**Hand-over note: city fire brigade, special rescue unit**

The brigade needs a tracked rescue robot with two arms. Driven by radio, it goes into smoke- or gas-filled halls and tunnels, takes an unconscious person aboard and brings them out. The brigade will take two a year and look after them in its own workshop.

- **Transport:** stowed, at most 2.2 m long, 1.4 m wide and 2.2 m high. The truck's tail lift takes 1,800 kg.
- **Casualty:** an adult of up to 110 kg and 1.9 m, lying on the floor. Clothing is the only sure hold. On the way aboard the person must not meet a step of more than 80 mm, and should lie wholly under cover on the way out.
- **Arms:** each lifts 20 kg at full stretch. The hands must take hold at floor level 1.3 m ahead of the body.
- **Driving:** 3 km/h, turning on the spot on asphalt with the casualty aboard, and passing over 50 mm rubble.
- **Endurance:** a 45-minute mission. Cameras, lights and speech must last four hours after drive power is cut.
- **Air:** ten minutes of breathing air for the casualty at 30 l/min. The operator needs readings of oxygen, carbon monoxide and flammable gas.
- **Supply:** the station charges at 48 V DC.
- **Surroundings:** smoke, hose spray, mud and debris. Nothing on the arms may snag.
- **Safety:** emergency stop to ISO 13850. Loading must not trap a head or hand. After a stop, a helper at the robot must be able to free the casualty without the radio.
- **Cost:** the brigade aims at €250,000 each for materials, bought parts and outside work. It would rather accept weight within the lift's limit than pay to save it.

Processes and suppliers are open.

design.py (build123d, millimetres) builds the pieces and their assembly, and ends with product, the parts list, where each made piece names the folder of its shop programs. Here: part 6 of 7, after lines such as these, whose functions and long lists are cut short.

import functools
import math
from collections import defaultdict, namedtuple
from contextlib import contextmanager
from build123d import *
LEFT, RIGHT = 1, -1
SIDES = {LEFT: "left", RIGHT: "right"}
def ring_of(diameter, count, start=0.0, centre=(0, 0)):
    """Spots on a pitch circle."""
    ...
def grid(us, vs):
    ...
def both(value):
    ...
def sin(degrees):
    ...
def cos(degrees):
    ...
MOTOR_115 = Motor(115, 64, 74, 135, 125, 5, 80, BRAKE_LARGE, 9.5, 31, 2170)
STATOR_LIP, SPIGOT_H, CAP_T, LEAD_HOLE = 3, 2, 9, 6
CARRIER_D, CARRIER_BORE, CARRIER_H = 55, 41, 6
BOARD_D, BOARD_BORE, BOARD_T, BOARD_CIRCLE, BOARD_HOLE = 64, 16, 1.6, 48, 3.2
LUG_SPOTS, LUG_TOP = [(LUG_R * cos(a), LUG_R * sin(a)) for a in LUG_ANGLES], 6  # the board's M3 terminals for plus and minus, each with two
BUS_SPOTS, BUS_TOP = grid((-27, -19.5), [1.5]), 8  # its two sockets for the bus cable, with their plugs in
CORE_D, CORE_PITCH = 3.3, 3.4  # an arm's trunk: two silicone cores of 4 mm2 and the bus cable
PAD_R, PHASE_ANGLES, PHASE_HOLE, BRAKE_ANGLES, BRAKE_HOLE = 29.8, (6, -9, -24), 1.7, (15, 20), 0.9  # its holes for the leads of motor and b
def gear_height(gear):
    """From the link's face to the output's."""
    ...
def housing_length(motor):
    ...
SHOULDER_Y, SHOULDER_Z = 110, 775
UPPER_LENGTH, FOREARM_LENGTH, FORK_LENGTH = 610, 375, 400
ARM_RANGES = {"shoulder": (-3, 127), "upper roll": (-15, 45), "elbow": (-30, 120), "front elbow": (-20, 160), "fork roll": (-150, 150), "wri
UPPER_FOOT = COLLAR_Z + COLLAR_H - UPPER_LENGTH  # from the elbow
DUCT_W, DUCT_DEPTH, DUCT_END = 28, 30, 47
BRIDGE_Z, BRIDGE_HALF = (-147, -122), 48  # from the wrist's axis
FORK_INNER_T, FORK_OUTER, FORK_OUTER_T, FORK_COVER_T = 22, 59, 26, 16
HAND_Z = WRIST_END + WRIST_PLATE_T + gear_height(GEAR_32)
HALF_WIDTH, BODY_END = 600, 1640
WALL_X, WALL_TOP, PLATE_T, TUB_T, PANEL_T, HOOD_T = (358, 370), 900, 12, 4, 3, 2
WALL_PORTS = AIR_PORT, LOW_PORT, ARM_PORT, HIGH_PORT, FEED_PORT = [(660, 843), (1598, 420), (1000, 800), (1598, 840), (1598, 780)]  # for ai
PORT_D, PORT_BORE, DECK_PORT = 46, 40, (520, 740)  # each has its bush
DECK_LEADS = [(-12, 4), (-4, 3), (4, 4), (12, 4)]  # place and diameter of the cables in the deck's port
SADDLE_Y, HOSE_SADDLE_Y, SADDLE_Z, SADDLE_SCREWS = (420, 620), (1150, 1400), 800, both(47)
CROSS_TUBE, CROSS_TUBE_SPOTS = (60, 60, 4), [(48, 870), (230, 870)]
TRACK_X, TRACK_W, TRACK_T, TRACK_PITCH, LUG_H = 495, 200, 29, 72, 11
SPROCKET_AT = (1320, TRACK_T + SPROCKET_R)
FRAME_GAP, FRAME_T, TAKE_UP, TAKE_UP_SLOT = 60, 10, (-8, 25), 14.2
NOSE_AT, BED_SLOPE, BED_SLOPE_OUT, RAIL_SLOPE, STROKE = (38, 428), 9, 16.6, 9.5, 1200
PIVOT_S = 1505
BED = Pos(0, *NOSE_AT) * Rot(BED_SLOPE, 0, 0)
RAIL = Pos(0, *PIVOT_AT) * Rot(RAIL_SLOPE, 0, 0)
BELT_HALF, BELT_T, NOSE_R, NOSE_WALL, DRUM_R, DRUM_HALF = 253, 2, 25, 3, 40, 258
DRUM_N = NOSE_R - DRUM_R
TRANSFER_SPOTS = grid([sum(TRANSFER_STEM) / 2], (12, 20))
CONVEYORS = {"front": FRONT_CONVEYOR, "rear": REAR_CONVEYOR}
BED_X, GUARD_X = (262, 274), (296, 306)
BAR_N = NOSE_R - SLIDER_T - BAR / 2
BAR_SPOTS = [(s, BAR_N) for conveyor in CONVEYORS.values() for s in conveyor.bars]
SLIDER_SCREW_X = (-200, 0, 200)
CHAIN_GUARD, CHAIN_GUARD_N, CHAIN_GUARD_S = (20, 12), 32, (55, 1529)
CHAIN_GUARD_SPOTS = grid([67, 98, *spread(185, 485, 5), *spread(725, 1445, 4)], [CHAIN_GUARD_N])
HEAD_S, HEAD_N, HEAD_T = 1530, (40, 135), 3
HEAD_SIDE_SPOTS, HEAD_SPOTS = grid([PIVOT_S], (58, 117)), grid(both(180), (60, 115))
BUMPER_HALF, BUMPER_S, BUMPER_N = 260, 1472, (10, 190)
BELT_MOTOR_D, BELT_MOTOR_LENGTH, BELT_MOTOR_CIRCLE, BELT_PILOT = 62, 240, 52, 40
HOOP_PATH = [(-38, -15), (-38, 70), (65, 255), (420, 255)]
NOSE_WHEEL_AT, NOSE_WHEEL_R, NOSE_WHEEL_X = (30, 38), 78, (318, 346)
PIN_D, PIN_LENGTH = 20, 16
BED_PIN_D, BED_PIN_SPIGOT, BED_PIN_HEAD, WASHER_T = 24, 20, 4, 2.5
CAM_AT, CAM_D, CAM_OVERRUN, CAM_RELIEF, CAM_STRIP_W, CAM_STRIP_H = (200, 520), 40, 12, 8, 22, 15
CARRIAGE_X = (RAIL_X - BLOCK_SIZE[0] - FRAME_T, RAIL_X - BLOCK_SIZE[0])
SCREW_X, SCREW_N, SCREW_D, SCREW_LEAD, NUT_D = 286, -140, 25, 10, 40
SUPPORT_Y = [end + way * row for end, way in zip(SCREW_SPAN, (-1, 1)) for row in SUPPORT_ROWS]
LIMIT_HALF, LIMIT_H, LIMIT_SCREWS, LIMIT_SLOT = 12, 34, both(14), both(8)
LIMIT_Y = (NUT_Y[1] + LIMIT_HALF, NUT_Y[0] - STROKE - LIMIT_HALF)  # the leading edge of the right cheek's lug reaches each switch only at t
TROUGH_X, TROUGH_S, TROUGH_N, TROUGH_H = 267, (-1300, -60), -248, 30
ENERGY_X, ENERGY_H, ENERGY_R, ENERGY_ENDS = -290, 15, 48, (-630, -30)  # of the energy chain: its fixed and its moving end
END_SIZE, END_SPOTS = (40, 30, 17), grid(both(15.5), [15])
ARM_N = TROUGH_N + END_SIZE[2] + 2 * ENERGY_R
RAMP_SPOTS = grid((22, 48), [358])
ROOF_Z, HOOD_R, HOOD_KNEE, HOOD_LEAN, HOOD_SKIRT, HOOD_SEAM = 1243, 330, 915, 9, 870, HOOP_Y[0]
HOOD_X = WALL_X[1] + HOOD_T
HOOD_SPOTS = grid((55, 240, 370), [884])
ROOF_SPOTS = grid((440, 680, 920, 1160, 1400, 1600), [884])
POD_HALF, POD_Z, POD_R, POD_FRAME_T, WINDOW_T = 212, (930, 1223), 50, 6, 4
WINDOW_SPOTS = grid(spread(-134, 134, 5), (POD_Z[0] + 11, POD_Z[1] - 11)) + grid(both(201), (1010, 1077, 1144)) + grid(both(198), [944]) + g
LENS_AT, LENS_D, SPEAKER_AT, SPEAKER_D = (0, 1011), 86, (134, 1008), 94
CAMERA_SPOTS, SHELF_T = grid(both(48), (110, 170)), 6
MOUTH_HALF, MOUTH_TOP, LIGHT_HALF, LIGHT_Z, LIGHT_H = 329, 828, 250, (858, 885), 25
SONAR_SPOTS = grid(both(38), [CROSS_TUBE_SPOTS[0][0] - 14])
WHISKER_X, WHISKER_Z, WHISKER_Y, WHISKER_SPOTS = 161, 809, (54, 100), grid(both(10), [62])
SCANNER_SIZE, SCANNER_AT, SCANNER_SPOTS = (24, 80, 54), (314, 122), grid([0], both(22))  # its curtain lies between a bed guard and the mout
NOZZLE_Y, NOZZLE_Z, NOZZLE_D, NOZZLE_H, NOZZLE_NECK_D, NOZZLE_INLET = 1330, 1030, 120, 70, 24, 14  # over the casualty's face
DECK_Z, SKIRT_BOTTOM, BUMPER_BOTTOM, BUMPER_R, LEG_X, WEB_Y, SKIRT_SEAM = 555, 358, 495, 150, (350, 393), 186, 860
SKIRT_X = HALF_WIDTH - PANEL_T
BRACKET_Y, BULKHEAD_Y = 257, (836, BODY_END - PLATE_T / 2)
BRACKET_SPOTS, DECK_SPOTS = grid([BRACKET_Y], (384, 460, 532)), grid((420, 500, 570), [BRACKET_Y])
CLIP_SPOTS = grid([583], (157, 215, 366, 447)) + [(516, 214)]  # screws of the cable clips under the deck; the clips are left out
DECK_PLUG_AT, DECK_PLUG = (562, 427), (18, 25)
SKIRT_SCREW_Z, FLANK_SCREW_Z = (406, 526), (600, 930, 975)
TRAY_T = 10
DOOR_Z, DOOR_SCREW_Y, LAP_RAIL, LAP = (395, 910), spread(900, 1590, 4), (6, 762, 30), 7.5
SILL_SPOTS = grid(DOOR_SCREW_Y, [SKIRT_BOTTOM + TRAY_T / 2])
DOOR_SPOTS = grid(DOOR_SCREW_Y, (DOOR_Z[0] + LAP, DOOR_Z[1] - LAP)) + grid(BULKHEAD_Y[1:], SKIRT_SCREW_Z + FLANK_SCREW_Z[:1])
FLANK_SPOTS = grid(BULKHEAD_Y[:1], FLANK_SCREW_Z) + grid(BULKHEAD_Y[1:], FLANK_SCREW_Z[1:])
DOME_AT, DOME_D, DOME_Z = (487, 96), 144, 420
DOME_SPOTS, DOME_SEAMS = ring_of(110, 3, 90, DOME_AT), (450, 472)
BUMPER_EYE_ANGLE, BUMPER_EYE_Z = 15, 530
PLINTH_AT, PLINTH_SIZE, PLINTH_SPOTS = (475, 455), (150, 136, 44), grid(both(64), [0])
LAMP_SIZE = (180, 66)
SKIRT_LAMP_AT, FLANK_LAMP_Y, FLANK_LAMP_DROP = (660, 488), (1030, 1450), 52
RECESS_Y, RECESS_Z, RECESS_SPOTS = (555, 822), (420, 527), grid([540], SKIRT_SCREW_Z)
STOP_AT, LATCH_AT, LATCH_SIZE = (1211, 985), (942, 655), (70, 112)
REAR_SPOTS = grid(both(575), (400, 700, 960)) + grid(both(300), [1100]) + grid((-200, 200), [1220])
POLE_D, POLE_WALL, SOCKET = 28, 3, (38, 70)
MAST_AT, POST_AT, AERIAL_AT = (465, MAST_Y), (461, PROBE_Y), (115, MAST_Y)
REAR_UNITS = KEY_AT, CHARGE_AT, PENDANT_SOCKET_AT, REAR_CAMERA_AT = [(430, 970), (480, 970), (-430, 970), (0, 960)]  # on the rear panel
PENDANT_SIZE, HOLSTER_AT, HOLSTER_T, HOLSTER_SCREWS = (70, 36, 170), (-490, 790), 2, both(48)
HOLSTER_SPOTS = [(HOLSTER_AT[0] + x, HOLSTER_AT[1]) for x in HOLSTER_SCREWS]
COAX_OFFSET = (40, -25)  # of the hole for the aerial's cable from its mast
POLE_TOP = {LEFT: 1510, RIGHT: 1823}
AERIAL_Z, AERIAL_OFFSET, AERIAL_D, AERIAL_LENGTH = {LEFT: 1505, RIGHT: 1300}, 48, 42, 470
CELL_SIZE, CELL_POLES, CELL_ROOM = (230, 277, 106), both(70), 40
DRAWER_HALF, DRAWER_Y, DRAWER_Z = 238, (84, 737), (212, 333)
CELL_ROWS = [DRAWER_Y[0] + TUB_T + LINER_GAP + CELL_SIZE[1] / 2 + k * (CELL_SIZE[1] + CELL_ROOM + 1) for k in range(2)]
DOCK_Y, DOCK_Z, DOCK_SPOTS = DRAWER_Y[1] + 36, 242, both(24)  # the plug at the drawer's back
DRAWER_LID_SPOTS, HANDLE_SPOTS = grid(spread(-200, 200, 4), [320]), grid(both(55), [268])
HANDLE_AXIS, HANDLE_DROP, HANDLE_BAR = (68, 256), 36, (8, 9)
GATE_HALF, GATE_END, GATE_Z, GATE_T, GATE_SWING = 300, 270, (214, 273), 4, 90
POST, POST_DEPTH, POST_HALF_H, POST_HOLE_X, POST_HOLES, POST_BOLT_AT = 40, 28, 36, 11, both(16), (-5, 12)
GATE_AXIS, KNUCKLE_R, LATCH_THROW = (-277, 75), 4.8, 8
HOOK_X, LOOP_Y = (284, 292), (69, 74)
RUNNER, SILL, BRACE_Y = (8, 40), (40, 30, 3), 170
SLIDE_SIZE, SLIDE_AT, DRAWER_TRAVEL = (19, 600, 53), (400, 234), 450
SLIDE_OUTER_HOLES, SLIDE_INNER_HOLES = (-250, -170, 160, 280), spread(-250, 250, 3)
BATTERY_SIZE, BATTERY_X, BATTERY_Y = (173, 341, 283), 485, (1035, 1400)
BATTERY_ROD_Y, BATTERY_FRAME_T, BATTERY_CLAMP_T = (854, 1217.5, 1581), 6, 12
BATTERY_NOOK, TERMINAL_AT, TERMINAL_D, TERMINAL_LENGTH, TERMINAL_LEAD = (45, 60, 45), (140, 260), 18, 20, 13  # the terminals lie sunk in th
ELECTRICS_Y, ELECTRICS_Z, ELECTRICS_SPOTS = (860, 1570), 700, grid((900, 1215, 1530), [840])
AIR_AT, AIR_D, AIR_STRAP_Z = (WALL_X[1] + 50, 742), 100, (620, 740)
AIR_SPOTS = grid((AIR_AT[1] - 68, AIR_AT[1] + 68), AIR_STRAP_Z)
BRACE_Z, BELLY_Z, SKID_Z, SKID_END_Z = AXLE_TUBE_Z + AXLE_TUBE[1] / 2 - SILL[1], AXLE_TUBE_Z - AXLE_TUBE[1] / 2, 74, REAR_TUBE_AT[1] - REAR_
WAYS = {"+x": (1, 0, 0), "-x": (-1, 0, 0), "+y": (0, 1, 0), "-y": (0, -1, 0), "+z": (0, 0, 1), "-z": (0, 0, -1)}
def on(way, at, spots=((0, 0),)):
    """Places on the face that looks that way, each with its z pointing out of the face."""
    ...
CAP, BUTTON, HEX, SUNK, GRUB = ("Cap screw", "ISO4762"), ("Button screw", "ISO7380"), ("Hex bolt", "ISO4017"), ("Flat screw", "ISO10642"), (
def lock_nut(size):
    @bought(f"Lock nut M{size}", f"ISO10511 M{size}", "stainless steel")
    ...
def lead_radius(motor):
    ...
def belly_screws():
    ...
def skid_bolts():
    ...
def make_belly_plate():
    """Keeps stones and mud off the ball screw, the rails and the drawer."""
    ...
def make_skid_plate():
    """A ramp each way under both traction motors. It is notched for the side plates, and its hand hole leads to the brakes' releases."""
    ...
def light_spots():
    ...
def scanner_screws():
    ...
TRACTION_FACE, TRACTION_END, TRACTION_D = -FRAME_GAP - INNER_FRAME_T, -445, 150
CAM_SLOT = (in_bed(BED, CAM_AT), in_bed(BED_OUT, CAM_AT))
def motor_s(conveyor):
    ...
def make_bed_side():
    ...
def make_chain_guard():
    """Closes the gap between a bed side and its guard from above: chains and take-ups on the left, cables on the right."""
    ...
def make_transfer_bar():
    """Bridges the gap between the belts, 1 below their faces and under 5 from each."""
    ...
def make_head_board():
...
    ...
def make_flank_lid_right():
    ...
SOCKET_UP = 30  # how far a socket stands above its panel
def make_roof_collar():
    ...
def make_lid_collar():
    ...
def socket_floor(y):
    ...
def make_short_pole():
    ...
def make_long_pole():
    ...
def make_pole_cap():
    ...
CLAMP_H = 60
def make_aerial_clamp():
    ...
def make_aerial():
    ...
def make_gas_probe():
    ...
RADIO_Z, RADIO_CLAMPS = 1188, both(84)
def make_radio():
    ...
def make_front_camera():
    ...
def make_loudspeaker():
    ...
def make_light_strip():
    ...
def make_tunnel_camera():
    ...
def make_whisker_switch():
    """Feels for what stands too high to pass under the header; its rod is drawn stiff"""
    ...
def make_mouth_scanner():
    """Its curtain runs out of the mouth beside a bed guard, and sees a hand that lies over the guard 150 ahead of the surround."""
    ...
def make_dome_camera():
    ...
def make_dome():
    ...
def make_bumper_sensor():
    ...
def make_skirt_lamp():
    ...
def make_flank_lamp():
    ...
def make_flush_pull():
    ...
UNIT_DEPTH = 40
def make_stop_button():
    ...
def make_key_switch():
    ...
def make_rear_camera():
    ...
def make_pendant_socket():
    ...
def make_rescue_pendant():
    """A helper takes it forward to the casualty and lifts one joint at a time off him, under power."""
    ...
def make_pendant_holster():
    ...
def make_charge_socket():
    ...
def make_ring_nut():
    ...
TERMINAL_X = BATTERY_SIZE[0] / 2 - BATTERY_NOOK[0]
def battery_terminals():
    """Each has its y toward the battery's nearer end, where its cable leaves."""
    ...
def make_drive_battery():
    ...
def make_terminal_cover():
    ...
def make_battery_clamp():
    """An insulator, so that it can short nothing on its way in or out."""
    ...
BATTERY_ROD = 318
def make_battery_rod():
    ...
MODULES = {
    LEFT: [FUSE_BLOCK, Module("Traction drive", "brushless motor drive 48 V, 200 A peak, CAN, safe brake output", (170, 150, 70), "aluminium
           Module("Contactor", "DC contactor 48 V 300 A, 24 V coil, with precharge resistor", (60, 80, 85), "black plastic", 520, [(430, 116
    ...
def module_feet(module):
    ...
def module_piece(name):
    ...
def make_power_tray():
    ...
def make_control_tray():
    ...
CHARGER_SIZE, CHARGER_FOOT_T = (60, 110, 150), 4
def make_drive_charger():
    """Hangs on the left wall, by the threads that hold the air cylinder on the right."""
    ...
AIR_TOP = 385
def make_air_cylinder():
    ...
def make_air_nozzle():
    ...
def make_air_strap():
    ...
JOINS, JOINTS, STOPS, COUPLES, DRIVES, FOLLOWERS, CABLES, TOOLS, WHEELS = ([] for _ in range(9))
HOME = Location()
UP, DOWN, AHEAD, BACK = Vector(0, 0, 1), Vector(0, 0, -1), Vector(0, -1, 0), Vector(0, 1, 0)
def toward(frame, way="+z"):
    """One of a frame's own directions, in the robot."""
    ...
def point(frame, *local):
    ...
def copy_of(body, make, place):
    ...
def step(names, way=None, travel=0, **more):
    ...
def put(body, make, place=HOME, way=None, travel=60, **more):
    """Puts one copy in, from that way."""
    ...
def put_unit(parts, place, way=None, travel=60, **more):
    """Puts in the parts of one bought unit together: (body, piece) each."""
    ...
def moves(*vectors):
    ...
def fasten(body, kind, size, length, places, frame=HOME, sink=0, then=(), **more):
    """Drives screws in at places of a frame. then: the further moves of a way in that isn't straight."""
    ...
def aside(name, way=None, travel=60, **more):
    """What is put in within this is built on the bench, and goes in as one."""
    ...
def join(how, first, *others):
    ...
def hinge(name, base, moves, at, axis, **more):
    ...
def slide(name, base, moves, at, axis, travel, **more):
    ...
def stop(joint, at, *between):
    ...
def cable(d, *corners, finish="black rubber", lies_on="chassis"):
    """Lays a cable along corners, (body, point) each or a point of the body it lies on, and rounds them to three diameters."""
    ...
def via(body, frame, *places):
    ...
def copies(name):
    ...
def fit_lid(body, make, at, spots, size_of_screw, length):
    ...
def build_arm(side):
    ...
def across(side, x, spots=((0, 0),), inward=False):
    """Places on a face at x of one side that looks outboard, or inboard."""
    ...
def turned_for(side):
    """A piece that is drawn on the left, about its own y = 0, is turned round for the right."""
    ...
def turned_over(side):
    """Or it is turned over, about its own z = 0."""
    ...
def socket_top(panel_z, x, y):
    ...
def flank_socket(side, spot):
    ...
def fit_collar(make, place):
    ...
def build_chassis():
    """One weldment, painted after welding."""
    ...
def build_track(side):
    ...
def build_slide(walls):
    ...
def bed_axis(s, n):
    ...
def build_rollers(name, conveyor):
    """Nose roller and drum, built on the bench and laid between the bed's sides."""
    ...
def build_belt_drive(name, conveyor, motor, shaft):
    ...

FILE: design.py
def build_bed():
    left, up = Vector(1, 0, 0), toward(BED)
    parts, strips, rollers = {}, {}, {}
    strip_at = Plane((0, *CAM_SLOT[0]), x_dir=left, z_dir=Vector(0, *by_slot(0, 0, 1)) - Vector(0, *CAM_SLOT[0])).location
    with aside("bed", toward(BED, "-y"), 1700):
        put("bed", make_bed_side, BED * Pos(sum(BED_X) / 2, 0, 0))
        for (name, conveyor), make_slider in zip(CONVEYORS.items(), (make_front_slider_bed, make_rear_slider_bed)):
            motor_at = bed_axis(motor_s(conveyor), DRUM_N) * Pos(0, 0, BED_X[0])
            motor = put_unit([("bed", make_belt_motor_case), (name + " belt motor", make_belt_motor_shaft)], motor_at, -left, 50)
            fasten("bed", CAP, 5, 20, on("+z", BED_X[1] - BED_X[0], ring_of(BELT_MOTOR_CIRCLE, 4, 45)), motor_at)
            for s in conveyor.bars:
                put("bed", make_bed_bar, BED * Pos(0, s, BAR_N), -left, 20)
            put("bed", make_slider, BED, up, 20)
            fasten("bed", SUNK, 3, 8, on("+z", NOSE_R - 0.08, grid(SLIDER_SCREW_X, conveyor.bars)), BED)
            parts[name] = motor, *build_rollers(name, conveyor)
        put("bed", make_transfer_bar, BED, -left, 20)
        for name, make_belt in zip(CONVEYORS, (make_front_belt, make_rear_belt)):
            _, roller, drum, _ = parts[name]
            COUPLES.append({"follows": name + " roller", "drive": name + " belt", "between": [roller, drum], "belt": put("bed", make_belt, BED, -left, 560)})
        put("bed", make_bed_side, BED * Pos(-sum(BED_X) / 2, 0, 0), -left, 50)
        for side in SIDES:
            fasten("bed", CAP, 4, 20, across(side, BED_X[1], TRANSFER_SPOTS), BED)
        for name, conveyor in CONVEYORS.items():
            build_belt_drive(name, conveyor, parts[name][0], parts[name][3])
        for side in SIDES:
            outboard, middle, wheel = Vector(side, 0, 0), BED * Pos(side * sum(GUARD_X) / 2, 0, 0), SIDES[side] + " nose wheel"
            step([copy_of("bed", make_guard_spacer, BED * place) for place in across(side, BED_X[1], BAR_SPOTS)], outboard, 30)
            put("bed", make_chain_guard, BED * Pos(side * BED_X[1], 0, CHAIN_GUARD_N) * turned_over(side), outboard, 30)
            fasten("bed", BUTTON, 4, 20, across(side, BED_X[0], CHAIN_GUARD_SPOTS, inward=True), BED)
            with aside(SIDES[side] + " guard", outboard, 30):
                guard, hoop = put("bed", make_bed_guard, middle), put("bed", make_guard_hoop, middle, outboard, 30)
                strips[side] = put("bed", make_cam_strip, BED * Pos(side * (GUARD_X[0] + CAM_STRIP_W / 2), 0, 0) * strip_at, outboard, 30)
                join("weld", guard, hoop, strips[side])
                join("press", hoop, put("bed", make_hoop_plug, middle * Pos(0, *HOOP_PATH[0]), -up, 15))
            fasten("bed", CAP, 10, 60, across(side, GUARD_X[1], BAR_SPOTS), BED)
            at = BED * across(side, GUARD_X[1], [NOSE_WHEEL_AT])[0]
            put(wheel, make_nose_wheel, at, outboard, 20)
            put("bed", make_pivot_pin, at, outboard, 45)
            fasten("bed", CAP, 10, 30, on("+z", PIN_LENGTH + 4), at)
            hinge(wheel, "bed", wheel, at.position, left)
    for side in SIDES:
        inboard, cam = Vector(-side, 0, 0), SIDES[side] + " cam roller"
        at = RAIL * across(side, CARRIAGE_X[0], inward=True)[0]
        put("carriage", make_bed_pin, at, inboard, 70)
        fasten("carriage", CAP, 10, 45, on("+z", BED_PIN_REACH + BED_PIN_HEAD), at, then=[inboard * 40])
        for make, z in ((make_wide_washer, -FRAME_T), (lock_nut(10), -FRAME_T - WASHER_T)):
            put("carriage", make, at * on("-z", z)[0], path=moves(-inboard * 18, UP * 80))
        at = across(side, WALL_X[0] - CAM_BOSS_H, [CAM_AT], inward=True)[0]
        _, rollers[side] = put_unit([("chassis", make_cam_stud), (cam, make_cam_roller)], at, inboard, 90)
        hinge(cam, "chassis", cam, at.position, left)
        put("bed", make_slot_cover, BED * Pos(side * (GUARD_X[0] - HOOD_T / 2), 0, 0), path=moves(up * 10, inboard * 10))
        fasten("bed", BUTTON, 5, 10, across(side, GUARD_X[0] - HOOD_T, SLOT_COVER_SPOTS, inward=True), BED)
    put("bed", make_head_board, BED, up, 120)
    for side in SIDES:
        fasten("bed", BUTTON, 6, 12, across(side, GUARD_X[0] - HEAD_T, HEAD_SIDE_SPOTS, inward=True), BED)
    put("bed", make_head_bumper, BED, up, 140)
    fasten("bed", BUTTON, 5, 10, on("+y", HEAD_S + HEAD_T, HEAD_SPOTS), BED)
    hinge("tilt", "carriage", "bed", RAIL.position, left, range=[-1, BED_SLOPE_OUT - BED_SLOPE + 0.5])
    FOLLOWERS.append({"joint": "tilt", "between": [strips[LEFT], rollers[LEFT]], "toward": 1})


def build_gate():
    """It holds the drawer home. The handle is lifted and the latch thrown before it opens."""
    at, left = Pos(0, 0, POST_Z), Vector(1, 0, 0)
    bolts = grid(both(POST_BOLT_X), [DRAWER_Y[0] + POST_BOLT_AT[1]])
    fasten("chassis", HEX, 8, 120, on("+z", POST_Z + POST_HALF_H, bolts))
    step([copy_of("chassis", lock_nut(8), place) for place in on("-z", BRACE_Z, bolts)], DOWN, 25)
    keeper = put("chassis", make_latch_keeper, at, AHEAD, 20)
    fasten("chassis", BUTTON, 6, 16, on("-y", GATE_FACE, post_spots(GATE_SCREW_X)))
    with aside("gate", path=moves(left * (LATCH_THROW - 2), AHEAD * 40)):
        gate = put("gate", make_drawer_gate)
        post_leaf, gate_leaf = put_unit([("chassis", make_hinge_post_leaf), ("gate", make_hinge_gate_leaf)], at, AHEAD, 20)
        latch, lever = put_unit([("gate", make_toggle_latch), ("latch", make_toggle_lever)], at, AHEAD, 20)
        join("weld", gate, gate_leaf, latch, put("gate", make_gate_rib, HOME, DOWN, 20))
    fasten("chassis", BUTTON, 6, 16, on("-y", GATE_FACE, post_spots(-GATE_SCREW_X)))
    feet = [copy_of("drawer", make_handle_foot, Pos(x, 0, 0)) for x, _ in HANDLE_SPOTS]
    handle = copy_of("handle", make_drawer_handle, Pos(0, *HANDLE_AXIS))
    step([*feet, handle], AHEAD, 30)
    fasten("drawer", BUTTON, 4, 8, on("-y", DRAWER_Y[0] - 4, HANDLE_SPOTS))
    opened = {"latch": LATCH_THROW, "handle": 90}
    hinge("handle", "drawer", "handle", (0, *HANDLE_AXIS), -left, range=[0, opened["handle"]], holds_by="hand")
    slide("latch", "gate", "latch", (HOOK_X[1], LOOP_Y[0], POST_Z), left, (0, LATCH_THROW), holds_by=[lever, latch])
    hinge("gate", "chassis", "gate", (*GATE_AXIS, POST_Z), DOWN, range=[0, GATE_SWING], after=opened, holds_by="hand")
    stop("handle", opened["handle"], handle, feet[0])
    stop("latch", 0, lever, keeper)
    stop("latch", LATCH_THROW, lever, latch)
    stop("gate", GATE_SWING, gate_leaf, post_leaf)
    return {**opened, "gate": GATE_SWING}

def build_drawer():
    floor, cells = DRAWER_Z[0] + TUB_T, grid(both(CELL_SIZE[0] / 2), CELL_ROWS)
    put("chassis", make_drawer_socket, HOME, AHEAD, 20)
    fasten("chassis", BUTTON, 6, 16, on("-y", DOCK_Y - 6, post_spots(0)))
    for side in SIDES:
        members = put_unit([("chassis", make_drawer_slide_outer), ("drawer", make_drawer_slide_inner)], Pos(side * DRAWER_HALF, *SLIDE_AT) * turned_over(side), Vector(-side, 0, 0), 30)
        for holes, then in ((SLIDE_OUTER_HOLES[::2], (BACK * 55, DOWN * 200)), (SLIDE_OUTER_HOLES[1::2], [DOWN * 200])):
            fasten("chassis", HEX, 6, 16, across(side, RUNNER_X + RUNNER[0], slide_spots(holes)), then=then)
    with aside("drawer", AHEAD, 700):
        tub = put("drawer", make_drawer_tub)
        sides = [put("drawer", make_drawer_side, Pos(side * (DRAWER_HALF - TUB_T / 2), 0, 0), Vector(side, 0, 0)) for side in SIDES]
        join("weld", tub, *sides, *[put("drawer", make_drawer_stop, Pos(0, y + CELL_SIZE[1] / 2 + 0.3, floor), UP, 130) for y in CELL_ROWS])
        join("glue", tub, put("drawer", make_drawer_liner, Pos(0, DRAWER_Y[0] + TUB_T, floor), BACK, 20))
        for side, wall in zip(SIDES, sides):
            join("glue", wall, put("drawer", make_drawer_liner, Pos(side * (DRAWER_HALF - TUB_T), sum(CELL_ROWS) / 2, floor) * Rot(0, 0, side * 90), Vector(-side, 0, 0), 20))
        plug_at = on("+y", DRAWER_Y[1], [(0, DOCK_Z)])[0]
        put("drawer", make_drawer_plug, plug_at, BACK, 30)
        fasten("drawer", BUTTON, 4, 8, on("+z", 4, grid(DOCK_SPOTS, [0])), plug_at)
    for side in SIDES:
        fasten("drawer", BUTTON, 6, 12, across(side, DRAWER_HALF - TUB_T, slide_spots(SLIDE_INNER_HOLES), inward=True), then=(Vector(-side * 20, 0, 0), UP * 110, AHEAD * 800))
    for spot in cells:
        put("drawer", make_control_battery, Pos(*spot, floor), UP, 130)
    with aside("drawer lid", UP, 40):
        join("glue", put("drawer", make_drawer_lid), *[put("drawer", make_drawer_pad, Pos(*spot), DOWN, 40) for spot in cells])
    for way, y in zip(("-y", "+y"), drawer_walls(-HOOD_T)):
        fasten("drawer", BUTTON, 4, 6, on(way, y, DRAWER_LID_SPOTS))
    slide("drawer", "chassis", "drawer", (0, *SLIDE_AT), AHEAD, (0, DRAWER_TRAVEL), after=build_gate())
    for end in (0, DRAWER_TRAVEL):
        stop("drawer", end, *members)
    for side in SIDES:
        put("chassis", make_wheel_ramp, Pos(side * (WALL_X[0] - 19), 0, 0), Vector(-side, 0, 0), 20)
        fasten("chassis", CAP, 6, 50, across(side, WALL_X[0] - 38, RAMP_SPOTS, inward=True))


def build_underside():
    put("chassis", make_belly_plate, HOME, DOWN)
    fasten("chassis", BUTTON, 5, 10, belly_screws())
    put("chassis", make_skid_plate, HOME, DOWN)
    fasten("chassis", HEX, 8, 16, skid_bolts())


def build_electrics(side):
    outboard = Vector(side, 0, 0)
    step([copy_of("chassis", make_battery_rod, Pos(side * BATTERY_X, y, SKIRT_BOTTOM + BATTERY_ROD)) for y in BATTERY_ROD_Y], UP, 320)
    with aside(SIDES[side] + " tray", outboard, 240):
        put("chassis", make_power_tray if side == LEFT else make_control_tray)
        for module in MODULES[side]:
            for x, y in module.spots:
                put("chassis", module_piece(module.name), Pos(side * x, y, ELECTRICS_Z), UP, 20)
                fasten("chassis", CAP, 4, 8, on("+z", 4, module_feet(module)), Pos(side * x, y, ELECTRICS_Z))
    fasten("chassis", CAP, 6, 12, across(side, WALL_X[1] + TUB_T, ELECTRICS_SPOTS))
    if side == LEFT:
        put("chassis", make_drive_charger, Pos(WALL_X[1], AIR_AT[1], sum(AIR_STRAP_Z) / 2), outboard, 20)
        fasten("chassis", BUTTON, 6, 12, across(side, WALL_X[1] + CHARGER_FOOT_T, AIR_SPOTS))


def fit_insert(side, make, at, size, face=HALF_WIDTH):
    put("chassis", make, across(side, face, [at])[0], Vector(-side, 0, 0), 20)
    fasten("chassis", BUTTON, 4, 10, across(side, face, insert_spots(at, size)))


def lap_rail(side, z):
    return Pos(side * (SKIRT_X - LAP_RAIL[0] / 2), sum(DOOR_SCREW_Y) / 4, z) * Rot(0 if z == DOOR_Z[0] else 180, 0, 0)


def build_door(side):
    """The batteries go in last, through the door, as they do in service."""
    outboard, floor = Vector(side, 0, 0), SKIRT_BOTTOM + TRAY_T
    top, panel_at, way_out = floor + BATTERY_SIZE[2], Pos(side * (HALF_WIDTH - PANEL_T / 2), 0, 0), (BACK * 22, outboard * 160)
    places = [Pos(side * BATTERY_X, y, floor) * turned_for(side) for y in BATTERY_Y]
    batteries = [copy_of("chassis", make_drive_battery, place) for place in places]
    step(batteries, path=moves(UP * 10, outboard * 220))
    for battery, place in zip(batteries, places):
        join("press", battery, *[put("chassis", make_terminal_cover, place * at, outboard, 30) for at in battery_terminals()])
    put("chassis", make_battery_clamp, Pos(side * BATTERY_X, 0, top), path=moves(UP * 27, *way_out))
    step([copy_of("chassis", lock_nut(8), Pos(side * BATTERY_X, y, top + BATTERY_CLAMP_T)) for y in BATTERY_ROD_Y], path=moves(UP * 15, *way_out))
    with aside(SIDES[side] + " sill", outboard, 20):
        join("weld", put("chassis", make_door_sill, panel_at), put("chassis", make_lap_rail, lap_rail(side, DOOR_Z[0]), -outboard, 20))
    fasten("chassis", BUTTON, 5, 12, across(side, HALF_WIDTH, SILL_SPOTS))
    with aside(SIDES[side] + " door", outboard, 30):
        put("chassis", make_battery_door, panel_at)
        fit_insert(side, make_flush_pull, LATCH_AT, LATCH_SIZE)
    fasten("chassis", BUTTON, 5, 10, across(side, HALF_WIDTH, DOOR_SPOTS))


def build_fender(side):
    outboard = Vector(side, 0, 0)
    with aside(SIDES[side] + " fender", path=moves(AHEAD * 0.5 + outboard * 260)):
        deck = put("chassis", make_deck, Pos(0, 0, DECK_Z - PANEL_T / 2) * turned_over(side))
        skirt = put("chassis", make_skirt_left if side == LEFT else make_skirt_right, HOME, DOWN, 220)
        web = put("chassis", make_fender_web_left if side == LEFT else make_fender_web_right, HOME, DOWN, 220)
        join("weld", skirt, deck, web)
        join("weld", deck, web)
        join("glue", skirt, put("chassis", make_lamp_plate, Pos(side * (SKIRT_X - PANEL_T / 2), 0, 0), -outboard, 20))
        fasten("chassis", BUTTON, 5, 8, across(side, HALF_WIDTH, RECESS_SPOTS))
        fit_insert(side, make_skirt_lamp, SKIRT_LAMP_AT, LAMP_SIZE, SKIRT_X)
        join("snap", skirt, put("chassis", make_bumper_sensor, bumper_eye(side), toward(bumper_eye(side)), 20))
        put_unit([("chassis", make_dome_camera), ("chassis", make_dome)], Pos(side * DOME_AT[0], DOME_AT[1], 0), DOWN, 220)
        fasten("chassis", BUTTON, 4, 10, on("+z", DECK_Z, [(side * x, y) for x, y in DOME_SPOTS]))
        fit_lid("chassis", make_deck_cover, Pos(side * PLINTH_AT[0], PLINTH_AT[1], DECK_Z), PLINTH_SPOTS, 3, 8)
        join("press", deck, put("chassis", make_deck_grommet, Pos(side * DECK_PORT[0], DECK_PORT[1], DECK_Z) * turned_for(side), UP, 20))
        join("press", deck, put("chassis", make_deck_plug, Pos(side * DECK_PLUG_AT[0], DECK_PLUG_AT[1], DECK_Z), UP, 20))
        fasten("chassis", BUTTON, 4, 8, on("+z", DECK_Z, [(side * x, y) for x, y in CLIP_SPOTS]))
    fasten("chassis", BUTTON, 5, 12, across(side, HALF_WIDTH, BRACKET_SPOTS + grid(BULKHEAD_Y[:1], SKIRT_SCREW_Z)) + on("+z", DECK_Z, [(side * x, y) for x, y in DECK_SPOTS]))


def build_air():
    x, y = -AIR_AT[0], AIR_AT[1]
    cylinder = put("chassis", make_air_cylinder, Pos(x, y, DECK_Z), UP, 30)
    for z in AIR_STRAP_Z:
        join("clamp", put("chassis", make_air_strap, Pos(-WALL_X[1], y, z) * turned_for(RIGHT), Vector(-1, 0, 0), 120), cylinder)
    fasten("chassis", BUTTON, 6, 12, across(RIGHT, WALL_X[1] + HOOD_T, AIR_SPOTS))
    put("chassis", make_air_nozzle, on("-z", NOZZLE_Z, [(0, NOZZLE_Y)])[0], DOWN, 15)


def pinch(frame, spots=((0, -12),), length=5, way="+y"):
    """Set screws that bear on a pole or an aerial's foot."""
    fasten("chassis", GRUB, 5, length, on(way, (POLE_D / 2 + length) * WAYS[way][1], spots), frame)


def fit_unit(make, place, thickness):
    put("chassis", make, place, toward(place), 50)
    put("chassis", make_ring_nut, place * Pos(0, 0, -thickness), -toward(place), 45)


def build_hood():
    (y, z), (width, height, _) = CROSS_TUBE_SPOTS[0], CROSS_TUBE
    for light_z in LIGHT_Z:
        put("chassis", make_light_strip, on("-y", y - width / 2, [(0, light_z)])[0], AHEAD, 30)
    fasten("chassis", CAP, 4, 8, on("-y", y - width / 2 - 4, light_spots()))
    put("chassis", make_tunnel_camera, HOME, DOWN, 50)
    fasten("chassis", CAP, 4, 8, on("-z", z - height / 2 - 4, SONAR_SPOTS), sink=30)
    put("chassis", make_whisker_switch, Pos(WHISKER_X, 0, 0), DOWN, 50)
    fasten("chassis", CAP, 4, 8, on("-z", z - height / 2 - 4, WHISKER_SPOTS), Pos(WHISKER_X, 0, 0), sink=34)
    step([copy_of("chassis", make_mouth_scanner, Pos(side * SCANNER_AT[0], SCANNER_AT[1], WALL_TOP)) for side in SIDES], path=moves(DOWN * 110, AHEAD * 420))
    fasten("chassis", BUTTON, 4, 12, scanner_screws())
    put("chassis", make_front_camera, HOME, UP, 30)
    fasten("chassis", CAP, 5, 10, on("+z", WALL_TOP + SHELF_T + 5, CAMERA_SPOTS))
    put("chassis", make_roof, HOME, UP, 400)
    with aside("hood", AHEAD, 430):
        skin = put("chassis", make_hood_skin)
        pod = put("chassis", make_camera_pod, HOME, AHEAD, 40)
        join("weld", skin, pod, put("chassis", make_hood_cheek_left, HOME, Vector(1, 0, 0)), put("chassis", make_hood_cheek_right, HOME, Vector(-1, 0, 0)))
        join("weld", pod, put("chassis", make_window_frame, HOME, AHEAD, 20))
    for side in SIDES:
        fasten("chassis", BUTTON, 5, 12, across(side, HOOD_X, HOOD_SPOTS + ROOF_SPOTS))
    with aside("window", AHEAD, 50):
        put("chassis", make_window)
        put("chassis", make_loudspeaker, on("-y", WINDOW_Y, [SPEAKER_AT])[0], AHEAD, 50)
        fasten("chassis", BUTTON, 3, 12, on("-y", WINDOW_Y - 4, SPEAKER_SPOTS))
        step([copy_of("chassis", lock_nut(3), place) for place in on("+y", -POD_FRAME_T, SPEAKER_SPOTS)], BACK, 10)
    fasten("chassis", BUTTON, 4, 10, on("-y", WINDOW_Y, WINDOW_SPOTS))
    fit_collar(make_roof_collar, socket_top(ROOF_Z, *AERIAL_AT))
    put("chassis", make_aerial, socket_top(ROOF_Z, *AERIAL_AT), UP, 70)
    pinch(socket_top(ROOF_Z, *AERIAL_AT))


def build_flank(side):
    outboard, mast_x = Vector(side, 0, 0), side * MAST_AT[0]
    with aside(SIDES[side] + " flank", path=moves(UP * (SOCKET_UP + 10), outboard * 280)):
        wall = put("chassis", make_flank_left if side == LEFT else make_flank_right)
        lid = put("chassis", make_flank_lid_left if side == LEFT else make_flank_lid_right, LID, UP, 20)
        join("weld", wall, lid, put("chassis", make_lap_rail, lap_rail(side, DOOR_Z[1]), -outboard, 20))
        (x0, y0), (x1, y1) = SEAL_ENDS
        seal_at = LID * Pos(side * (x0 + x1) / 2, (y0 + y1) / 2) * Rot(0, 0, side * math.degrees(math.atan2(x0 - x1, y1 - y0))) * turned_for(side)
        join("glue", lid, put("chassis", make_lid_seal, seal_at, -outboard, 15))
        join("press", lid, put("chassis", make_grommet, LID * Pos(side * COAX_AT[0], COAX_AT[1], 0), toward(LID), 10))
        for at in flank_lamps():
            fit_insert(side, make_flank_lamp, at, FLANK_LAMP_SIZE)
        fit_unit(make_stop_button, across(side, HALF_WIDTH, [STOP_AT])[0], PANEL_T)
    fasten("chassis", BUTTON, 5, 12, across(side, HALF_WIDTH, FLANK_SPOTS))
    for spot in [MAST_AT] + [POST_AT] * (side == RIGHT):
        fit_collar(make_lid_collar, flank_socket(side, spot))
    foot = Pos(mast_x, MAST_AT[1], socket_floor(MAST_AT[1]))
    length = round(POLE_TOP[side] - socket_floor(MAST_AT[1]))
    mast = put("chassis", make_short_pole if side == LEFT else make_long_pole, foot, UP, 80)
    pinch(flank_socket(side, MAST_AT))
    if side == RIGHT:
        put("chassis", make_gas_probe, flank_socket(side, POST_AT), UP, 70)
        pinch(flank_socket(side, POST_AT))
    else:
        put("chassis", make_radio, Pos(mast_x, MAST_AT[1], RADIO_Z), UP, 450)
        pinch(Pos(mast_x, MAST_AT[1], RADIO_Z), grid([0], RADIO_CLAMPS), 8, "-y")
    clamp = Pos(mast_x, MAST_AT[1], AERIAL_Z[side]) * turned_for(side)
    put("chassis", make_aerial_clamp, clamp, UP, POLE_TOP[side] - AERIAL_Z[side] + 70)
    join("press", mast, put("chassis", make_pole_cap, foot * Pos(0, 0, length), UP, 20))
    put("chassis", make_aerial, clamp * Pos(AERIAL_OFFSET, 0, 0), UP, 70)
    pinch(clamp, grid((0, AERIAL_OFFSET), [-CLAMP_H / 2]), 8)


def build_rear():
    face = BODY_END + HOOD_T
    at = Pos(HOLSTER_AT[0], face, HOLSTER_AT[1])
    with aside("rear panel", BACK, 50):
        put("chassis", make_rear_panel)
        for make, place in zip((make_key_switch, make_charge_socket, make_pendant_socket, make_rear_camera), on("+y", face, REAR_UNITS)):
            fit_unit(make, place, HOOD_T)
        holster = put("chassis", make_pendant_holster, at, BACK, 20)
        fasten("chassis", BUTTON, 5, 12, on("+y", face + HOLSTER_T, HOLSTER_SPOTS))
        step([copy_of("chassis", lock_nut(5), place) for place in on("-y", BODY_END, HOLSTER_SPOTS)], AHEAD, 12)
    fasten("chassis", BUTTON, 5, 12, on("+y", face, REAR_SPOTS))
    join("rests", put("chassis", make_rescue_pendant, at, path=moves(UP * 100, BACK * 50)), holster)



def wire_drive(holder, frame, motor, board):
    """The three phases and the brake's pair, from the stator and the magnet to their holes in the board."""
    def pad(angle, below=0):
        return holder, point(board, PAD_R * cos(angle), PAD_R * sin(angle), -below)
    r, d, cap = lead_radius(motor), 2 if motor == MOTOR_115 else 1.4, -housing_length(motor) - CAP_T
    for angle, (u, v), colour in zip(PHASE_ANGLES, ((0.6, 1.1), (-1.2, 0), (0.6, -1.1)), ("red", "white", "blue")):
        if r > BOARD_D / 2:  # round the board's edge, and into its hole from above
            rise = BOARD_T + 3.1 * d
            way = [(holder, point(board, r - u, v, rise)), pad(angle, -rise), pad(angle, -BOARD_T)]
        else:  # out of the brake's slot, and into its hole from below
            way = [*via(holder, frame, (u - r, v, cap - 2.5), (-PAD_R, 3 * v, cap - 9)), pad(angle, 3), pad(angle)]
        cable(d, *via(holder, frame, (u - r, v, -STATOR_LIP - motor.length)), *way, finish=colour + " plastic")
    for angle in BRAKE_ANGLES:
        cable(1, (holder, point(board, (PAD_R - 1.5) * cos(angle), (PAD_R - 1.5) * sin(angle), -CARRIER_H)), pad(angle, 2), pad(angle), finish="yellow plastic")


def wire_arm(side, core, links, drives, hand_board):
    """One of the trunk's three cores (plus, minus, bus), from board to board through every joint. Its ring lugs and plugs pass the tubes one by one."""
    beside = (core - 1) * CORE_PITCH
    lay = functools.partial(cable, CORE_D, finish=("red", "black", "grey")[core] + " rubber")

    def along(body, frame, *places):
        return via(body, frame, *[(x, y + beside, z) for x, y, z in places])

    def at_board(body, board, which):
        """The first (0) or second (1) of the core's two places on a board."""
        spot, height = (BUS_SPOTS[which], BUS_TOP) if core == 2 else (LUG_SPOTS[core], LUG_TOP + which)
        return via(body, board, (*spot, BOARD_T + height))

    def end(fitted, which):
        return at_board(fitted.holder, fitted.board, which)

    def through_joint(fitted, which):
        """From the board over the magnet ring into the joint's hollow tube, and along it to the gear's output."""
        return end(fitted, which) + along(fitted.holder, fitted.board, (0, 0, BOARD_T + 20)) + along(fitted.driven, fitted.frame, (0, 0, gear_height(fitted.drive.gear)))

    shoulder, upper, forearm, elbow, fork, wrist, hand = (functools.partial(along, *link) for link in links)
    d1, d2, d3, d4, d5, d6, d7 = drives
    x, (y, z), duct, groove = side * (WALL_X[0] - 20), ARM_PORT, FORK_OUTER + FORK_OUTER_T - 8, BRIDGE_Z[1] - 8
    tunnel = [(u, v, w + beside) for u, v, w in ((side * 440, y, z), (x, y, z), (x, y - 200, SHOULDER_Z), (x, SHOULDER_Y, SHOULDER_Z))]
    lay(*rising(terminal(side, "Fuse block", 1, beside - 24), z + beside), *tunnel, *through_joint(d1, 0)[::-1])
    lay(*end(d1, 1), *shoulder((52, 0, 10), (52, 0, 90), (15, 0, 102)), *end(d2, 0))
    lay(*through_joint(d2, 1), *upper((0, 0, UPPER_FOOT + 60), (54, 0, -120), (54, 0, -10)), *end(d3, 0))
    lay(*through_joint(d3, 1), *forearm((4 - DUCT_DEPTH, 0, 0), (4 - DUCT_DEPTH, 0, FOREARM_LENGTH)), *through_joint(d4, 0)[::-1])
    lay(*end(d4, 1), *elbow((24, 0, 0), (24, 0, 30)), *end(d5, 1))
    lay(*through_joint(d5, 0), *fork((0, 0, groove), (duct, 0, groove), (duct, 0, 0)), *wrist((32, 0, 0)), *end(d6, 0))
    lay(*end(d6, 1), *wrist((32, 0, 2), (32, 0, 34)), *end(d7, 1))
    lay(*through_joint(d7, 0), *hand((0, 0, HAND_Z + 30)), *at_board(links[-1][0], hand_board, 0))


def terminal(side, name, row, along=0, copy=0):
    """A point on a module's front (-1) or rear (1) row of terminals."""
    module = next(m for m in MODULES[side] if m.name == name)
    x, y = module.spots[copy]
    return Vector(side * (x + along), y + row * module.size[1] / 4, ELECTRICS_Z + module.size[2] + 8)


def rising(start, z):
    return [start, (start.X, start.Y, z)]


def jumper(d, a, b, z=850, **more):
    cable(d, *rising(a, z), *rising(b, z)[::-1], **more)


def in_port(port, k):
    """One of seven places side by side in a port."""
    return (ring_of(26, 6, 0, port) + [port])[k]


def crossing(d, port, k, right, left, **more):
    """From the control tray over the tunnel to the left."""
    y, z = in_port(port, k)
    cable(d, *rising(right, 890), (right.X, y, z), (left[0].X, y, z), *left[::-1], **more)


def wire_power():
    level, reach, gap = SKIRT_BOTTOM + TRAY_T + TERMINAL_AT[1], TERMINAL_AT[0] + TERMINAL_D / 2, ELECTRICS_Y[0] - 9
    x, (front, rear), red = BATTERY_X + TERMINAL_X + TERMINAL_LEAD, BATTERY_Y, "red rubber"
    for side in SIDES:
        cable(10, (side * x, front + reach, level), (side * x, rear - reach, level))
    y, z = in_port(HIGH_PORT, 0)
    half = [(x, rear + reach, level), (x, y, level), (410, y, level), (410, y, z)]
    cable(10, *half, *[(-u, v, w) for u, v, w in half[::-1]])
    cable(10, (x, front - reach, level), (x, gap, level), (x, gap, 850), *rising(terminal(LEFT, "Isolator", -1), 850)[::-1], finish=red)
    y, z = in_port(HIGH_PORT, 3)
    cable(10, (-x, front - reach, level), (-x, gap, level), (-x, gap, 905), (-x, y, 905), (-440, y, z), (520, y, z), *rising(terminal(LEFT, "Traction drive", -1, 40), 900)[::-1])
    jumper(10, terminal(LEFT, "Traction drive", -1, 25), terminal(LEFT, "Traction drive", -1, 25, 1), 825)
    for a, b, height in ((("Isolator", 1, -18), ("Main fuse", -1, 34), 825), (("Main fuse", 1), ("Contactor", -1), 835), (("Contactor", 1), ("Contactor", -1, 0, 1), 835),
                         (("Contactor", 1, 10, 1), ("Traction drive", -1, -10, 1), 835), (("Traction drive", -1, -25, 1), ("Traction drive", -1, -25), 825)):
        jumper(10, terminal(LEFT, *a), terminal(LEFT, *b), height, finish=red)
    for k, source, along, finish in ((0, ("Contactor", 1, -10, 1), 24, red), (3, ("Traction drive", -1, 45, 1), -32, "black rubber")):
        jumper(9, terminal(LEFT, *source), terminal(LEFT, "Fuse block", 1, along), 870 + 4 * k, finish=finish)
        jumper(5, terminal(LEFT, *source), terminal(LEFT, "Brake chopper", 1, along), 825, finish=finish)
        crossing(9, FEED_PORT, k, terminal(RIGHT, "Fuse block", 1, along), rising(terminal(LEFT, "Fuse block", -1, along), 890), finish=finish)
    crossing(6, FEED_PORT, 1, terminal(RIGHT, "Drawer charger", 1), rising(terminal(LEFT, "Isolator", -1, -16), 890))
    jumper(6, terminal(RIGHT, "Drawer charger", -1, -40), terminal(RIGHT, "Converter", -1, -30), 830)
    top, end = sum(AIR_STRAP_Z) / 2 + CHARGER_SIZE[2] / 2, terminal(LEFT, "Isolator", -1, 16)
    charger_in, charger_out = (Vector(WALL_X[1] + 40, AIR_AT[1] + y, top) for y in (-22, 18))
    for (x, z), way, d in ((KEY_AT, rising(terminal(LEFT, "Fuse block", 1, -6), 940), 4), (CHARGE_AT, [*rising(charger_in, 935), (485, 800, 935)], 7)):
        cable(d, (x, BODY_END + HOOD_T - UNIT_DEPTH, z), (x, 1300, z - 15), *way[::-1])
    cable(7, *rising(charger_out, 915), (end.X, 800, 915), *rising(end, 915)[::-1])
    jumper(3, terminal(LEFT, "Fuse block", 1, 3), terminal(LEFT, "Isolator", 1, 18), 820)
    for copy, side in enumerate(SIDES):
        ways = [(9, in_port(LOW_PORT, 3 * copy + k)) for k in range(3)] + [(5, (LOW_PORT[0] + side * 3, LOW_PORT[1]))]
        for k, (d, (y, z)) in enumerate(ways):  # three phases, and the lead of brake and encoder
            start, down, end = terminal(LEFT, "Traction drive", 1, 11 * k - 48, copy), 424 + 11 * k, side * (TRACK_X + TRACTION_END + 80 + 12 * k)
            cable(d, *rising(start, 920), (down, y, 920), (down, y, z), (end, y, z), (end, SPROCKET_AT[0], z), (end, SPROCKET_AT[0], SPROCKET_AT[1] + TRACTION_D / 2), finish="orange rubber")


def wire_drawer():
    """Four batteries in series to the fused plug, and from its socket to the converter, where the charger joins."""
    top, over, end = DRAWER_Z[0] + TUB_T + CELL_SIZE[2] / 2 + 8, DRAWER_Z[1] - 5.5, DRAWER_Y[1] - 24
    (front, rear), (inner, outer) = [y + CELL_SIZE[1] / 2 + 8 for y in CELL_ROWS], [CELL_SIZE[0] / 2 + x for x in CELL_POLES]
    for y in (front, rear):
        jumper(5, Vector(-inner, y, top), Vector(inner, y, top), top + 25, lies_on="drawer")
    link = functools.partial(cable, 5, lies_on="drawer")
    link(*rising(Vector(outer, front, top), over), (-10, front, over), (-10, rear, over), *rising(Vector(-outer, rear, top), over)[::-1])
    link(*rising(Vector(-outer, front, top), over), (-25, front, over), (-25, end + 8, over), (-25, end + 8, DOCK_Z + 45), (-4, end + 8, DOCK_Z + 30), (-4, end + 8, DOCK_Z + 11))
    link(*rising(Vector(outer, rear, top), over), (4, end + 8, over), (4, end + 8, DOCK_Z + 11), finish="red rubber")
    y, z = in_port(LOW_PORT, 3)
    cable(8, (-POST / 2, DOCK_Y - 4.5, DOCK_Z), (-70, DOCK_Y - 4.5, DOCK_Z), (-70, 1200, 290), (-200, y, z), (-440, y, z), (-440, y, 880), *rising(terminal(RIGHT, "Converter", -1, -40), 880)[::-1])
    jumper(6, terminal(RIGHT, "Converter", 1), terminal(RIGHT, "Fuse block", -1))

def wire_conveyors():
    for copy in range(3):
        jumper(6, terminal(RIGHT, "Fuse block", 1, 12 * copy), terminal(RIGHT, "Conveyor drive", -1, 0, copy), 840 + 10 * copy)
        jumper(4, terminal(RIGHT, "Controller", -1, 12 * copy), terminal(RIGHT, "Conveyor drive", 1, -7, copy), 830)
        jumper(4, terminal(RIGHT, "Safety relay", -1, 10 * copy - 15), terminal(RIGHT, "Conveyor drive", -1, 8, copy), 835)

    def into_tunnel(start, k, x):
        (y, z), down = in_port(LOW_PORT, k), -424 - 6 * k
        return [*rising(start, 870), (down, y, 870), (down, y, z), (x, y, z)]

    def drive(copy, along=7):
        return terminal(RIGHT, "Conveyor drive", 1, along, copy)

    motor = point(RAIL, SCREW_X - 26, SUPPORT_Y[2] + 150, SCREW_N)
    cable(8, *into_tunnel(drive(2), 0, 180), (180, motor.Y, motor.Z), motor, finish="orange rubber")
    for k, y in enumerate(LIMIT_Y):
        x = 6 + 5 * k - WALL_X[0]
        cable(4, *into_tunnel(drive(2, -3 * k), 5 + k, x + 10), *via("chassis", RAIL, (x, 20, -200), (x, y + 70, -200), (x, y + 50, SCREW_N), (x, y + LIMIT_HALF, SCREW_N)))

    (fixed, moving), low, high = ENERGY_ENDS, TROUGH_N + END_SIZE[2] / 2, ARM_N - END_SIZE[2] / 2
    loop = fixed - ENERGY_R - 10
    cable(ENERGY_H, *via("chassis", RAIL, (ENERGY_X, fixed, low), (ENERGY_X, loop, low), (ENERGY_X, loop, high)), *via("carriage", RAIL, (ENERGY_X, moving, high)), finish="black plastic")

    def by_chain(d, start, k, beside, *on_bed, **more):
        x = ENERGY_X + beside
        cable(d, *into_tunnel(start, k, x), *via("chassis", RAIL, (x, TROUGH_S[1] + 20, low), (x, fixed, low)), **more)
        cable(d, *via("carriage", RAIL, (x, moving, high), (x, moving + 60, high), (x + 50, moving + 60, high), (x + 50, moving + 60, -80)), *via("bed", BED, *on_bed), **more)

    gap = -(BED_X[1] + GUARD_X[0]) / 2 - 3
    for copy, conveyor in enumerate(CONVEYORS.values()):
        s, n = motor_s(conveyor) - 48, DRUM_N - 5
        by_chain(7, drive(copy), 1 + copy, 7.5 * copy - 7.5, (gap, PIVOT_S - 25, n - 42), (gap, PIVOT_S - 90, n - 24 + 9 * copy), (gap, s + 50, n - 24 + 9 * copy), (gap, s, n), (-200, s, n),
                 (-60, motor_s(conveyor), DRUM_N), (BED_X[0] - BELT_MOTOR_LENGTH, motor_s(conveyor), DRUM_N), finish="orange rubber")
    by_chain(4, terminal(RIGHT, "Safety relay", 1, 0), 4, 6.5, (-230, HEAD_S - 15, -20), (-230, HEAD_S - 15, BUMPER_N[0]))


def wire_signals():
    def ahead(d, k, start, *way):
        """From a tray into the tunnel and along its wall to the front."""
        (y, z), side = in_port(ARM_PORT, k), math.copysign(1, start.X)
        cable(d, *rising(start, 860), (side * 420, y, z), (side * (WALL_X[0] - 8), y, z), (side * (WALL_X[0] - 8), 320, z + 12), *way)

    def from_left(*where):
        return rising(terminal(LEFT, *where), 890)

    def relay(along):
        return terminal(RIGHT, "Safety relay", 1, along)

    stop = Vector(HALF_WIDTH - UNIT_DEPTH, *STOP_AT)
    crossing(8, HIGH_PORT, 1, terminal(RIGHT, "Fuse block", 1, -12), from_left("Fuse block", 1, 12))
    crossing(4, HIGH_PORT, 2, terminal(RIGHT, "Controller", 1, -20), from_left("Traction drive", 1, 0))
    crossing(4, HIGH_PORT, 4, relay(-20), from_left("Contactor", -1, 12))
    crossing(4, HIGH_PORT, 5, relay(-10), [stop, stop - (30, 0, 0)])
    jumper(4, terminal(LEFT, "Traction drive", 1, 15), terminal(LEFT, "Traction drive", 1, 15, 1), 810)
    jumper(3, terminal(LEFT, "Contactor", -1, -12), terminal(LEFT, "Contactor", -1, 12, 1), 815)
    cable(4, *rising(relay(10), stop.Z), (30 - stop.X, stop.Y, stop.Z), (-stop.X, stop.Y, stop.Z))
    for along, (name, row) in zip((-30, -15, 15), (("Safety relay", -1), ("Video encoder", -1), ("Controller", -1))):
        jumper(4, terminal(RIGHT, "Fuse block", -1, along), terminal(RIGHT, name, row, along), 830)
    jumper(4, terminal(RIGHT, "Safety relay", -1, 20), terminal(RIGHT, "Fuse block", 1, 32), 825)
    jumper(5, relay(-35), terminal(RIGHT, "Controller", -1, -42), 845)
    (x, z), inside, outside = PENDANT_SOCKET_AT, BODY_END + HOOD_T - UNIT_DEPTH, BODY_END + HOOD_T + 10
    for beside, end in ((4, relay(25)), (-4, terminal(RIGHT, "Controller", 1, 40))):
        cable(4, (x + beside, inside, z), (x + beside, inside - 40, z), *rising(end, 940)[::-1])
    top = Vector(HOLSTER_AT[0], BODY_END + HOOD_T + HOLSTER_T + PENDANT_SIZE[1] / 2, HOLSTER_AT[1] + PENDANT_SIZE[2] / 2)
    cable(6, (x, outside, z), (x, outside + 35, z), *rising(top, top.Z + 55)[::-1])  # its coil is left out
    for k, end in ((2, terminal(RIGHT, "Video encoder", 1, -35)), (4, terminal(RIGHT, "Fuse block", -1, -5))):
        (y, z), x = in_port(FEED_PORT, k), REAR_CAMERA_AT[0] + 4 * (k - 3)
        cable(4, *rising(end, 890), (end.X, y, z), (-200, y, z), (x, inside - 50, REAR_CAMERA_AT[1]), (x, inside, REAR_CAMERA_AT[1]))
    jumper(5, terminal(RIGHT, "Video encoder", 1, 30), terminal(RIGHT, "Controller", -1, 45), 800)

    ahead(5, 0, terminal(RIGHT, "Video encoder", -1, -35), (-300, 300, LENS_AT[1]), (0, 300, LENS_AT[1]), (0, 190, LENS_AT[1]))
    ahead(3, 1, terminal(RIGHT, "Controller", 1, -35), (-280, 290, 960), (SPEAKER_AT[0], 290, SPEAKER_AT[1]), (SPEAKER_AT[0], WINDOW_Y + 36, SPEAKER_AT[1]))
    ahead(4, 2, terminal(RIGHT, "Video encoder", -1, 15), (-300, 280, 825), (0, 200, 825), (0, SONAR_SPOTS[0][1] + 12, 825))
    ahead(4, 1, terminal(LEFT, "Fuse block", -1, -12), (300, 300, LENS_AT[1]), (20, 300, LENS_AT[1]), (20, 190, LENS_AT[1]))
    ahead(3, 2, terminal(LEFT, "Fuse block", -1, -24), (300, 280, 825), (20, 200, 825), (20, SONAR_SPOTS[0][1] + 12, 825))
    for k, z in zip((3, 4), LIGHT_Z):
        ahead(3, k, terminal(RIGHT, "Fuse block", -1, 6 * k + 6), (-280 - 4 * k, 280, 834), (-280 - 4 * k, 11, 834), (-280 - 4 * k, 11, z), (-LIGHT_HALF, 11, z))
    x, y, z = SCANNER_AT[0] - SCANNER_SIZE[0] / 2, SCANNER_AT[1], WALL_TOP - SCANNER_SIZE[2] / 2
    ahead(4, 5, relay(35), (-275, 280, 832), (-275, y + 25, 832), (-275, y + 25, z), (-x, y + 25, z))
    cable(4, (-x, y + 10, z), (x, y + 10, z))
    cable(4, (x, y + 25, z), (WHISKER_X, y + 25, z), (WHISKER_X, y + 25, WHISKER_Z + 20), (WHISKER_X, WHISKER_Y[1], WHISKER_Z + 20))

    for side in SIDES:
        def mirror_x(*corners):
            return [(side * x, y, z) for x, y, z in corners]

        def under_deck(k, *way, source=None):
            (beside, d), (x, y) = DECK_LEADS[k], DECK_PORT
            source = source or rising(terminal(side, "Fuse block", -1, 8 * k + 8), 790)
            cable(d, *source, *mirror_x((x + beside, y, source[-1][2]), (x + beside, y, 500), *way))

        def to_dome(z):
            return (500, 400, z), (DOME_AT[0], 300, z), (DOME_AT[0], DOME_AT[1] + DOME_D / 2, z)

        video = rising(terminal(RIGHT, "Video encoder", side, 35 if side == RIGHT else -20), 880)
        if side == LEFT:
            y, z = in_port(FEED_PORT, 5)
            video += [(video[0].X, y, z), (545, y, z), (545, y, 880)]
        under_deck(0, *to_dome(456))
        under_deck(1, (535, 300, 465), (535, WEB_Y - 12, 465), (572, 125, 500), (563, 70, BUMPER_EYE_Z), (535, 34, BUMPER_EYE_Z), (495, 17, BUMPER_EYE_Z))
        under_deck(2, (540, *SKIRT_LAMP_AT), (SKIRT_X - PANEL_T - 12, *SKIRT_LAMP_AT))
        under_deck(3, *to_dome(464), source=video)
        for k, (y, z) in enumerate(flank_lamps()):
            cable(3, *rising(terminal(side, "Fuse block", 1, 32 - 5 * k), 940), *mirror_x((550, y, z), (SKIRT_X - 12, y, z)))
        x, y, foot = MAST_AT[0] + COAX_OFFSET[0], MAST_AT[1] + COAX_OFFSET[1], (MAST_AT[0] + AERIAL_OFFSET, MAST_AT[1], AERIAL_Z[side] - CLAMP_H)
        if side == LEFT:
            cable(5, foot, (foot[0] + 20, foot[1], foot[2] - 60), (foot[0], foot[1] + 35, RADIO_Z + 110), (foot[0], foot[1] + 35, RADIO_Z + 62), finish="white rubber")
            crossing(5, HIGH_PORT, 6, terminal(RIGHT, "Controller", 1, 20), [Vector(x + 20, MAST_AT[1] + 35, RADIO_Z - 62), (x + 20, MAST_AT[1] + 35, RADIO_Z - 95), (x, y, RADIO_Z - 105), (x, y, 960)])
        else:
            cable(5, *mirror_x(foot, (foot[0], foot[1], foot[2] - 40), (x, y, foot[2] - 120), (x, y, 900)), *rising(terminal(RIGHT, "Video encoder", 1), 900)[::-1])
    y, z = HIGH_PORT[0] + 7, HIGH_PORT[1] + 4
    cable(5, (*AERIAL_AT, ROOF_Z + SOCKET_UP - CLAMP_H), (*AERIAL_AT, 1000), (-200, y, z), (-440, y, z), *rising(terminal(RIGHT, "Controller", 1, -45), z)[::-1])
    probe = Vector(-POST_AT[0], POST_AT[1], flank_top(POST_AT[1]) + SOCKET_UP - CLAMP_H)
    cable(3, probe, (probe.X, probe.Y, 910), *rising(terminal(RIGHT, "Controller", -1, -20), 910)[::-1])
    solenoid = Vector(-AIR_AT[0], AIR_AT[1] + 23, DECK_Z + AIR_TOP - 17)
    cable(3, solenoid, solenoid + (0, 100, 0), *rising(terminal(RIGHT, "Controller", -1, -30), solenoid.Z)[::-1])
    valve = Vector(-AIR_AT[0] - 23, AIR_AT[1], DECK_Z + AIR_TOP - 17)
    x, z, inlet = 14 - WALL_X[0], SADDLE_Z + 26, NOZZLE_Z - NOZZLE_INLET
    cable(8, valve, valve - (45, 0, 0), (valve.X - 45, *AIR_PORT), (x + 20, *AIR_PORT), (x, AIR_PORT[0] + 150, z), (x, HOSE_SADDLE_Y[1] + 60, z), (0, NOZZLE_Y + 200, inlet),
          (0, NOZZLE_Y + NOZZLE_NECK_D / 2, inlet), finish="blue rubber")


def build_robot():
    walls = build_chassis()
    for side in SIDES:
        build_track(side)
    build_slide(walls)
    build_drawer()
    build_bed()
    build_underside()
    for side in SIDES:
        build_electrics(side)
        build_fender(side)
    build_air()
    build_hood()
    for side in SIDES:
        build_flank(side)
        build_door(side)
    build_rear()
    for side in SIDES:
        build_arm(side)
    wire_power()
    wire_drawer()
    wire_conveyors()
    wire_signals()


def arms(*angles):
    """Both arms in one pose, from the shoulder to the hand."""
    return {f"{name} {joint}": angle for name in SIDES.values() for joint, angle in zip(ARM_RANGES, angles)}


def each(joint, value):
    return {f"{name} {joint}": value for name in SIDES.values()}


def belts(turn):
    return {f"{name} belt": turn for name in CONVEYORS}


if __name__ == "__main__":
    build_robot()
    assembly = Compound(children=[
        *copies("Axle tube"),  # Axle tube
        *copies("Tail tube"),  # Tail tube
        *copies("Side plate"),  # Side plate
        *copies("Cam boss"),  # Cam boss
        *copies("Nose beam"),  # Nose beam
        *copies("Cable trough"),  # Cable trough
        *copies("Header tube"),  # Header tube
        *copies("Cross tube"),  # Cross tube
        *copies("Rear tube"),  # Rear tube
        *copies("Hoop"),  # Hoop
        *copies("Air bracket"),  # Air bracket
        *copies("Camera shelf"),  # Camera shelf
        *copies("Surround"),  # Surround
        *copies("Drawer runner"),  # Drawer runner
        *copies("Drawer brace"),  # Drawer brace
        *copies("Drawer sill"),  # Drawer sill
        *copies("Gate post"),  # Gate post
        *copies("Side roller bracket"),  # Side roller bracket
        *copies("Side roller"),  # Side roller
        *copies("Mast socket"),  # Mast socket
        *copies("Track frame inner"),  # Track frame inner
        *copies("Jack web"),  # Jack web
        *copies("Track frame outer"),  # Track frame outer
        *copies("Lashing eye"),  # Lashing eye
        *copies("Front bulkhead"),  # Front bulkhead
        *copies("Rear bulkhead"),  # Rear bulkhead
        *copies("Battery tray"),  # Battery tray
        *copies("Fender bracket"),  # Fender bracket
        *copies("Battery frame"),  # Battery frame
        *copies("Port bush"),  # Port bush
        *copies("Cable saddle"),  # Cable saddle
        *copies("Button screw M5x10"),  # Button screw M5x10
        *copies("Idler"),  # Idler
        *copies("Wheel axle"),  # Wheel axle
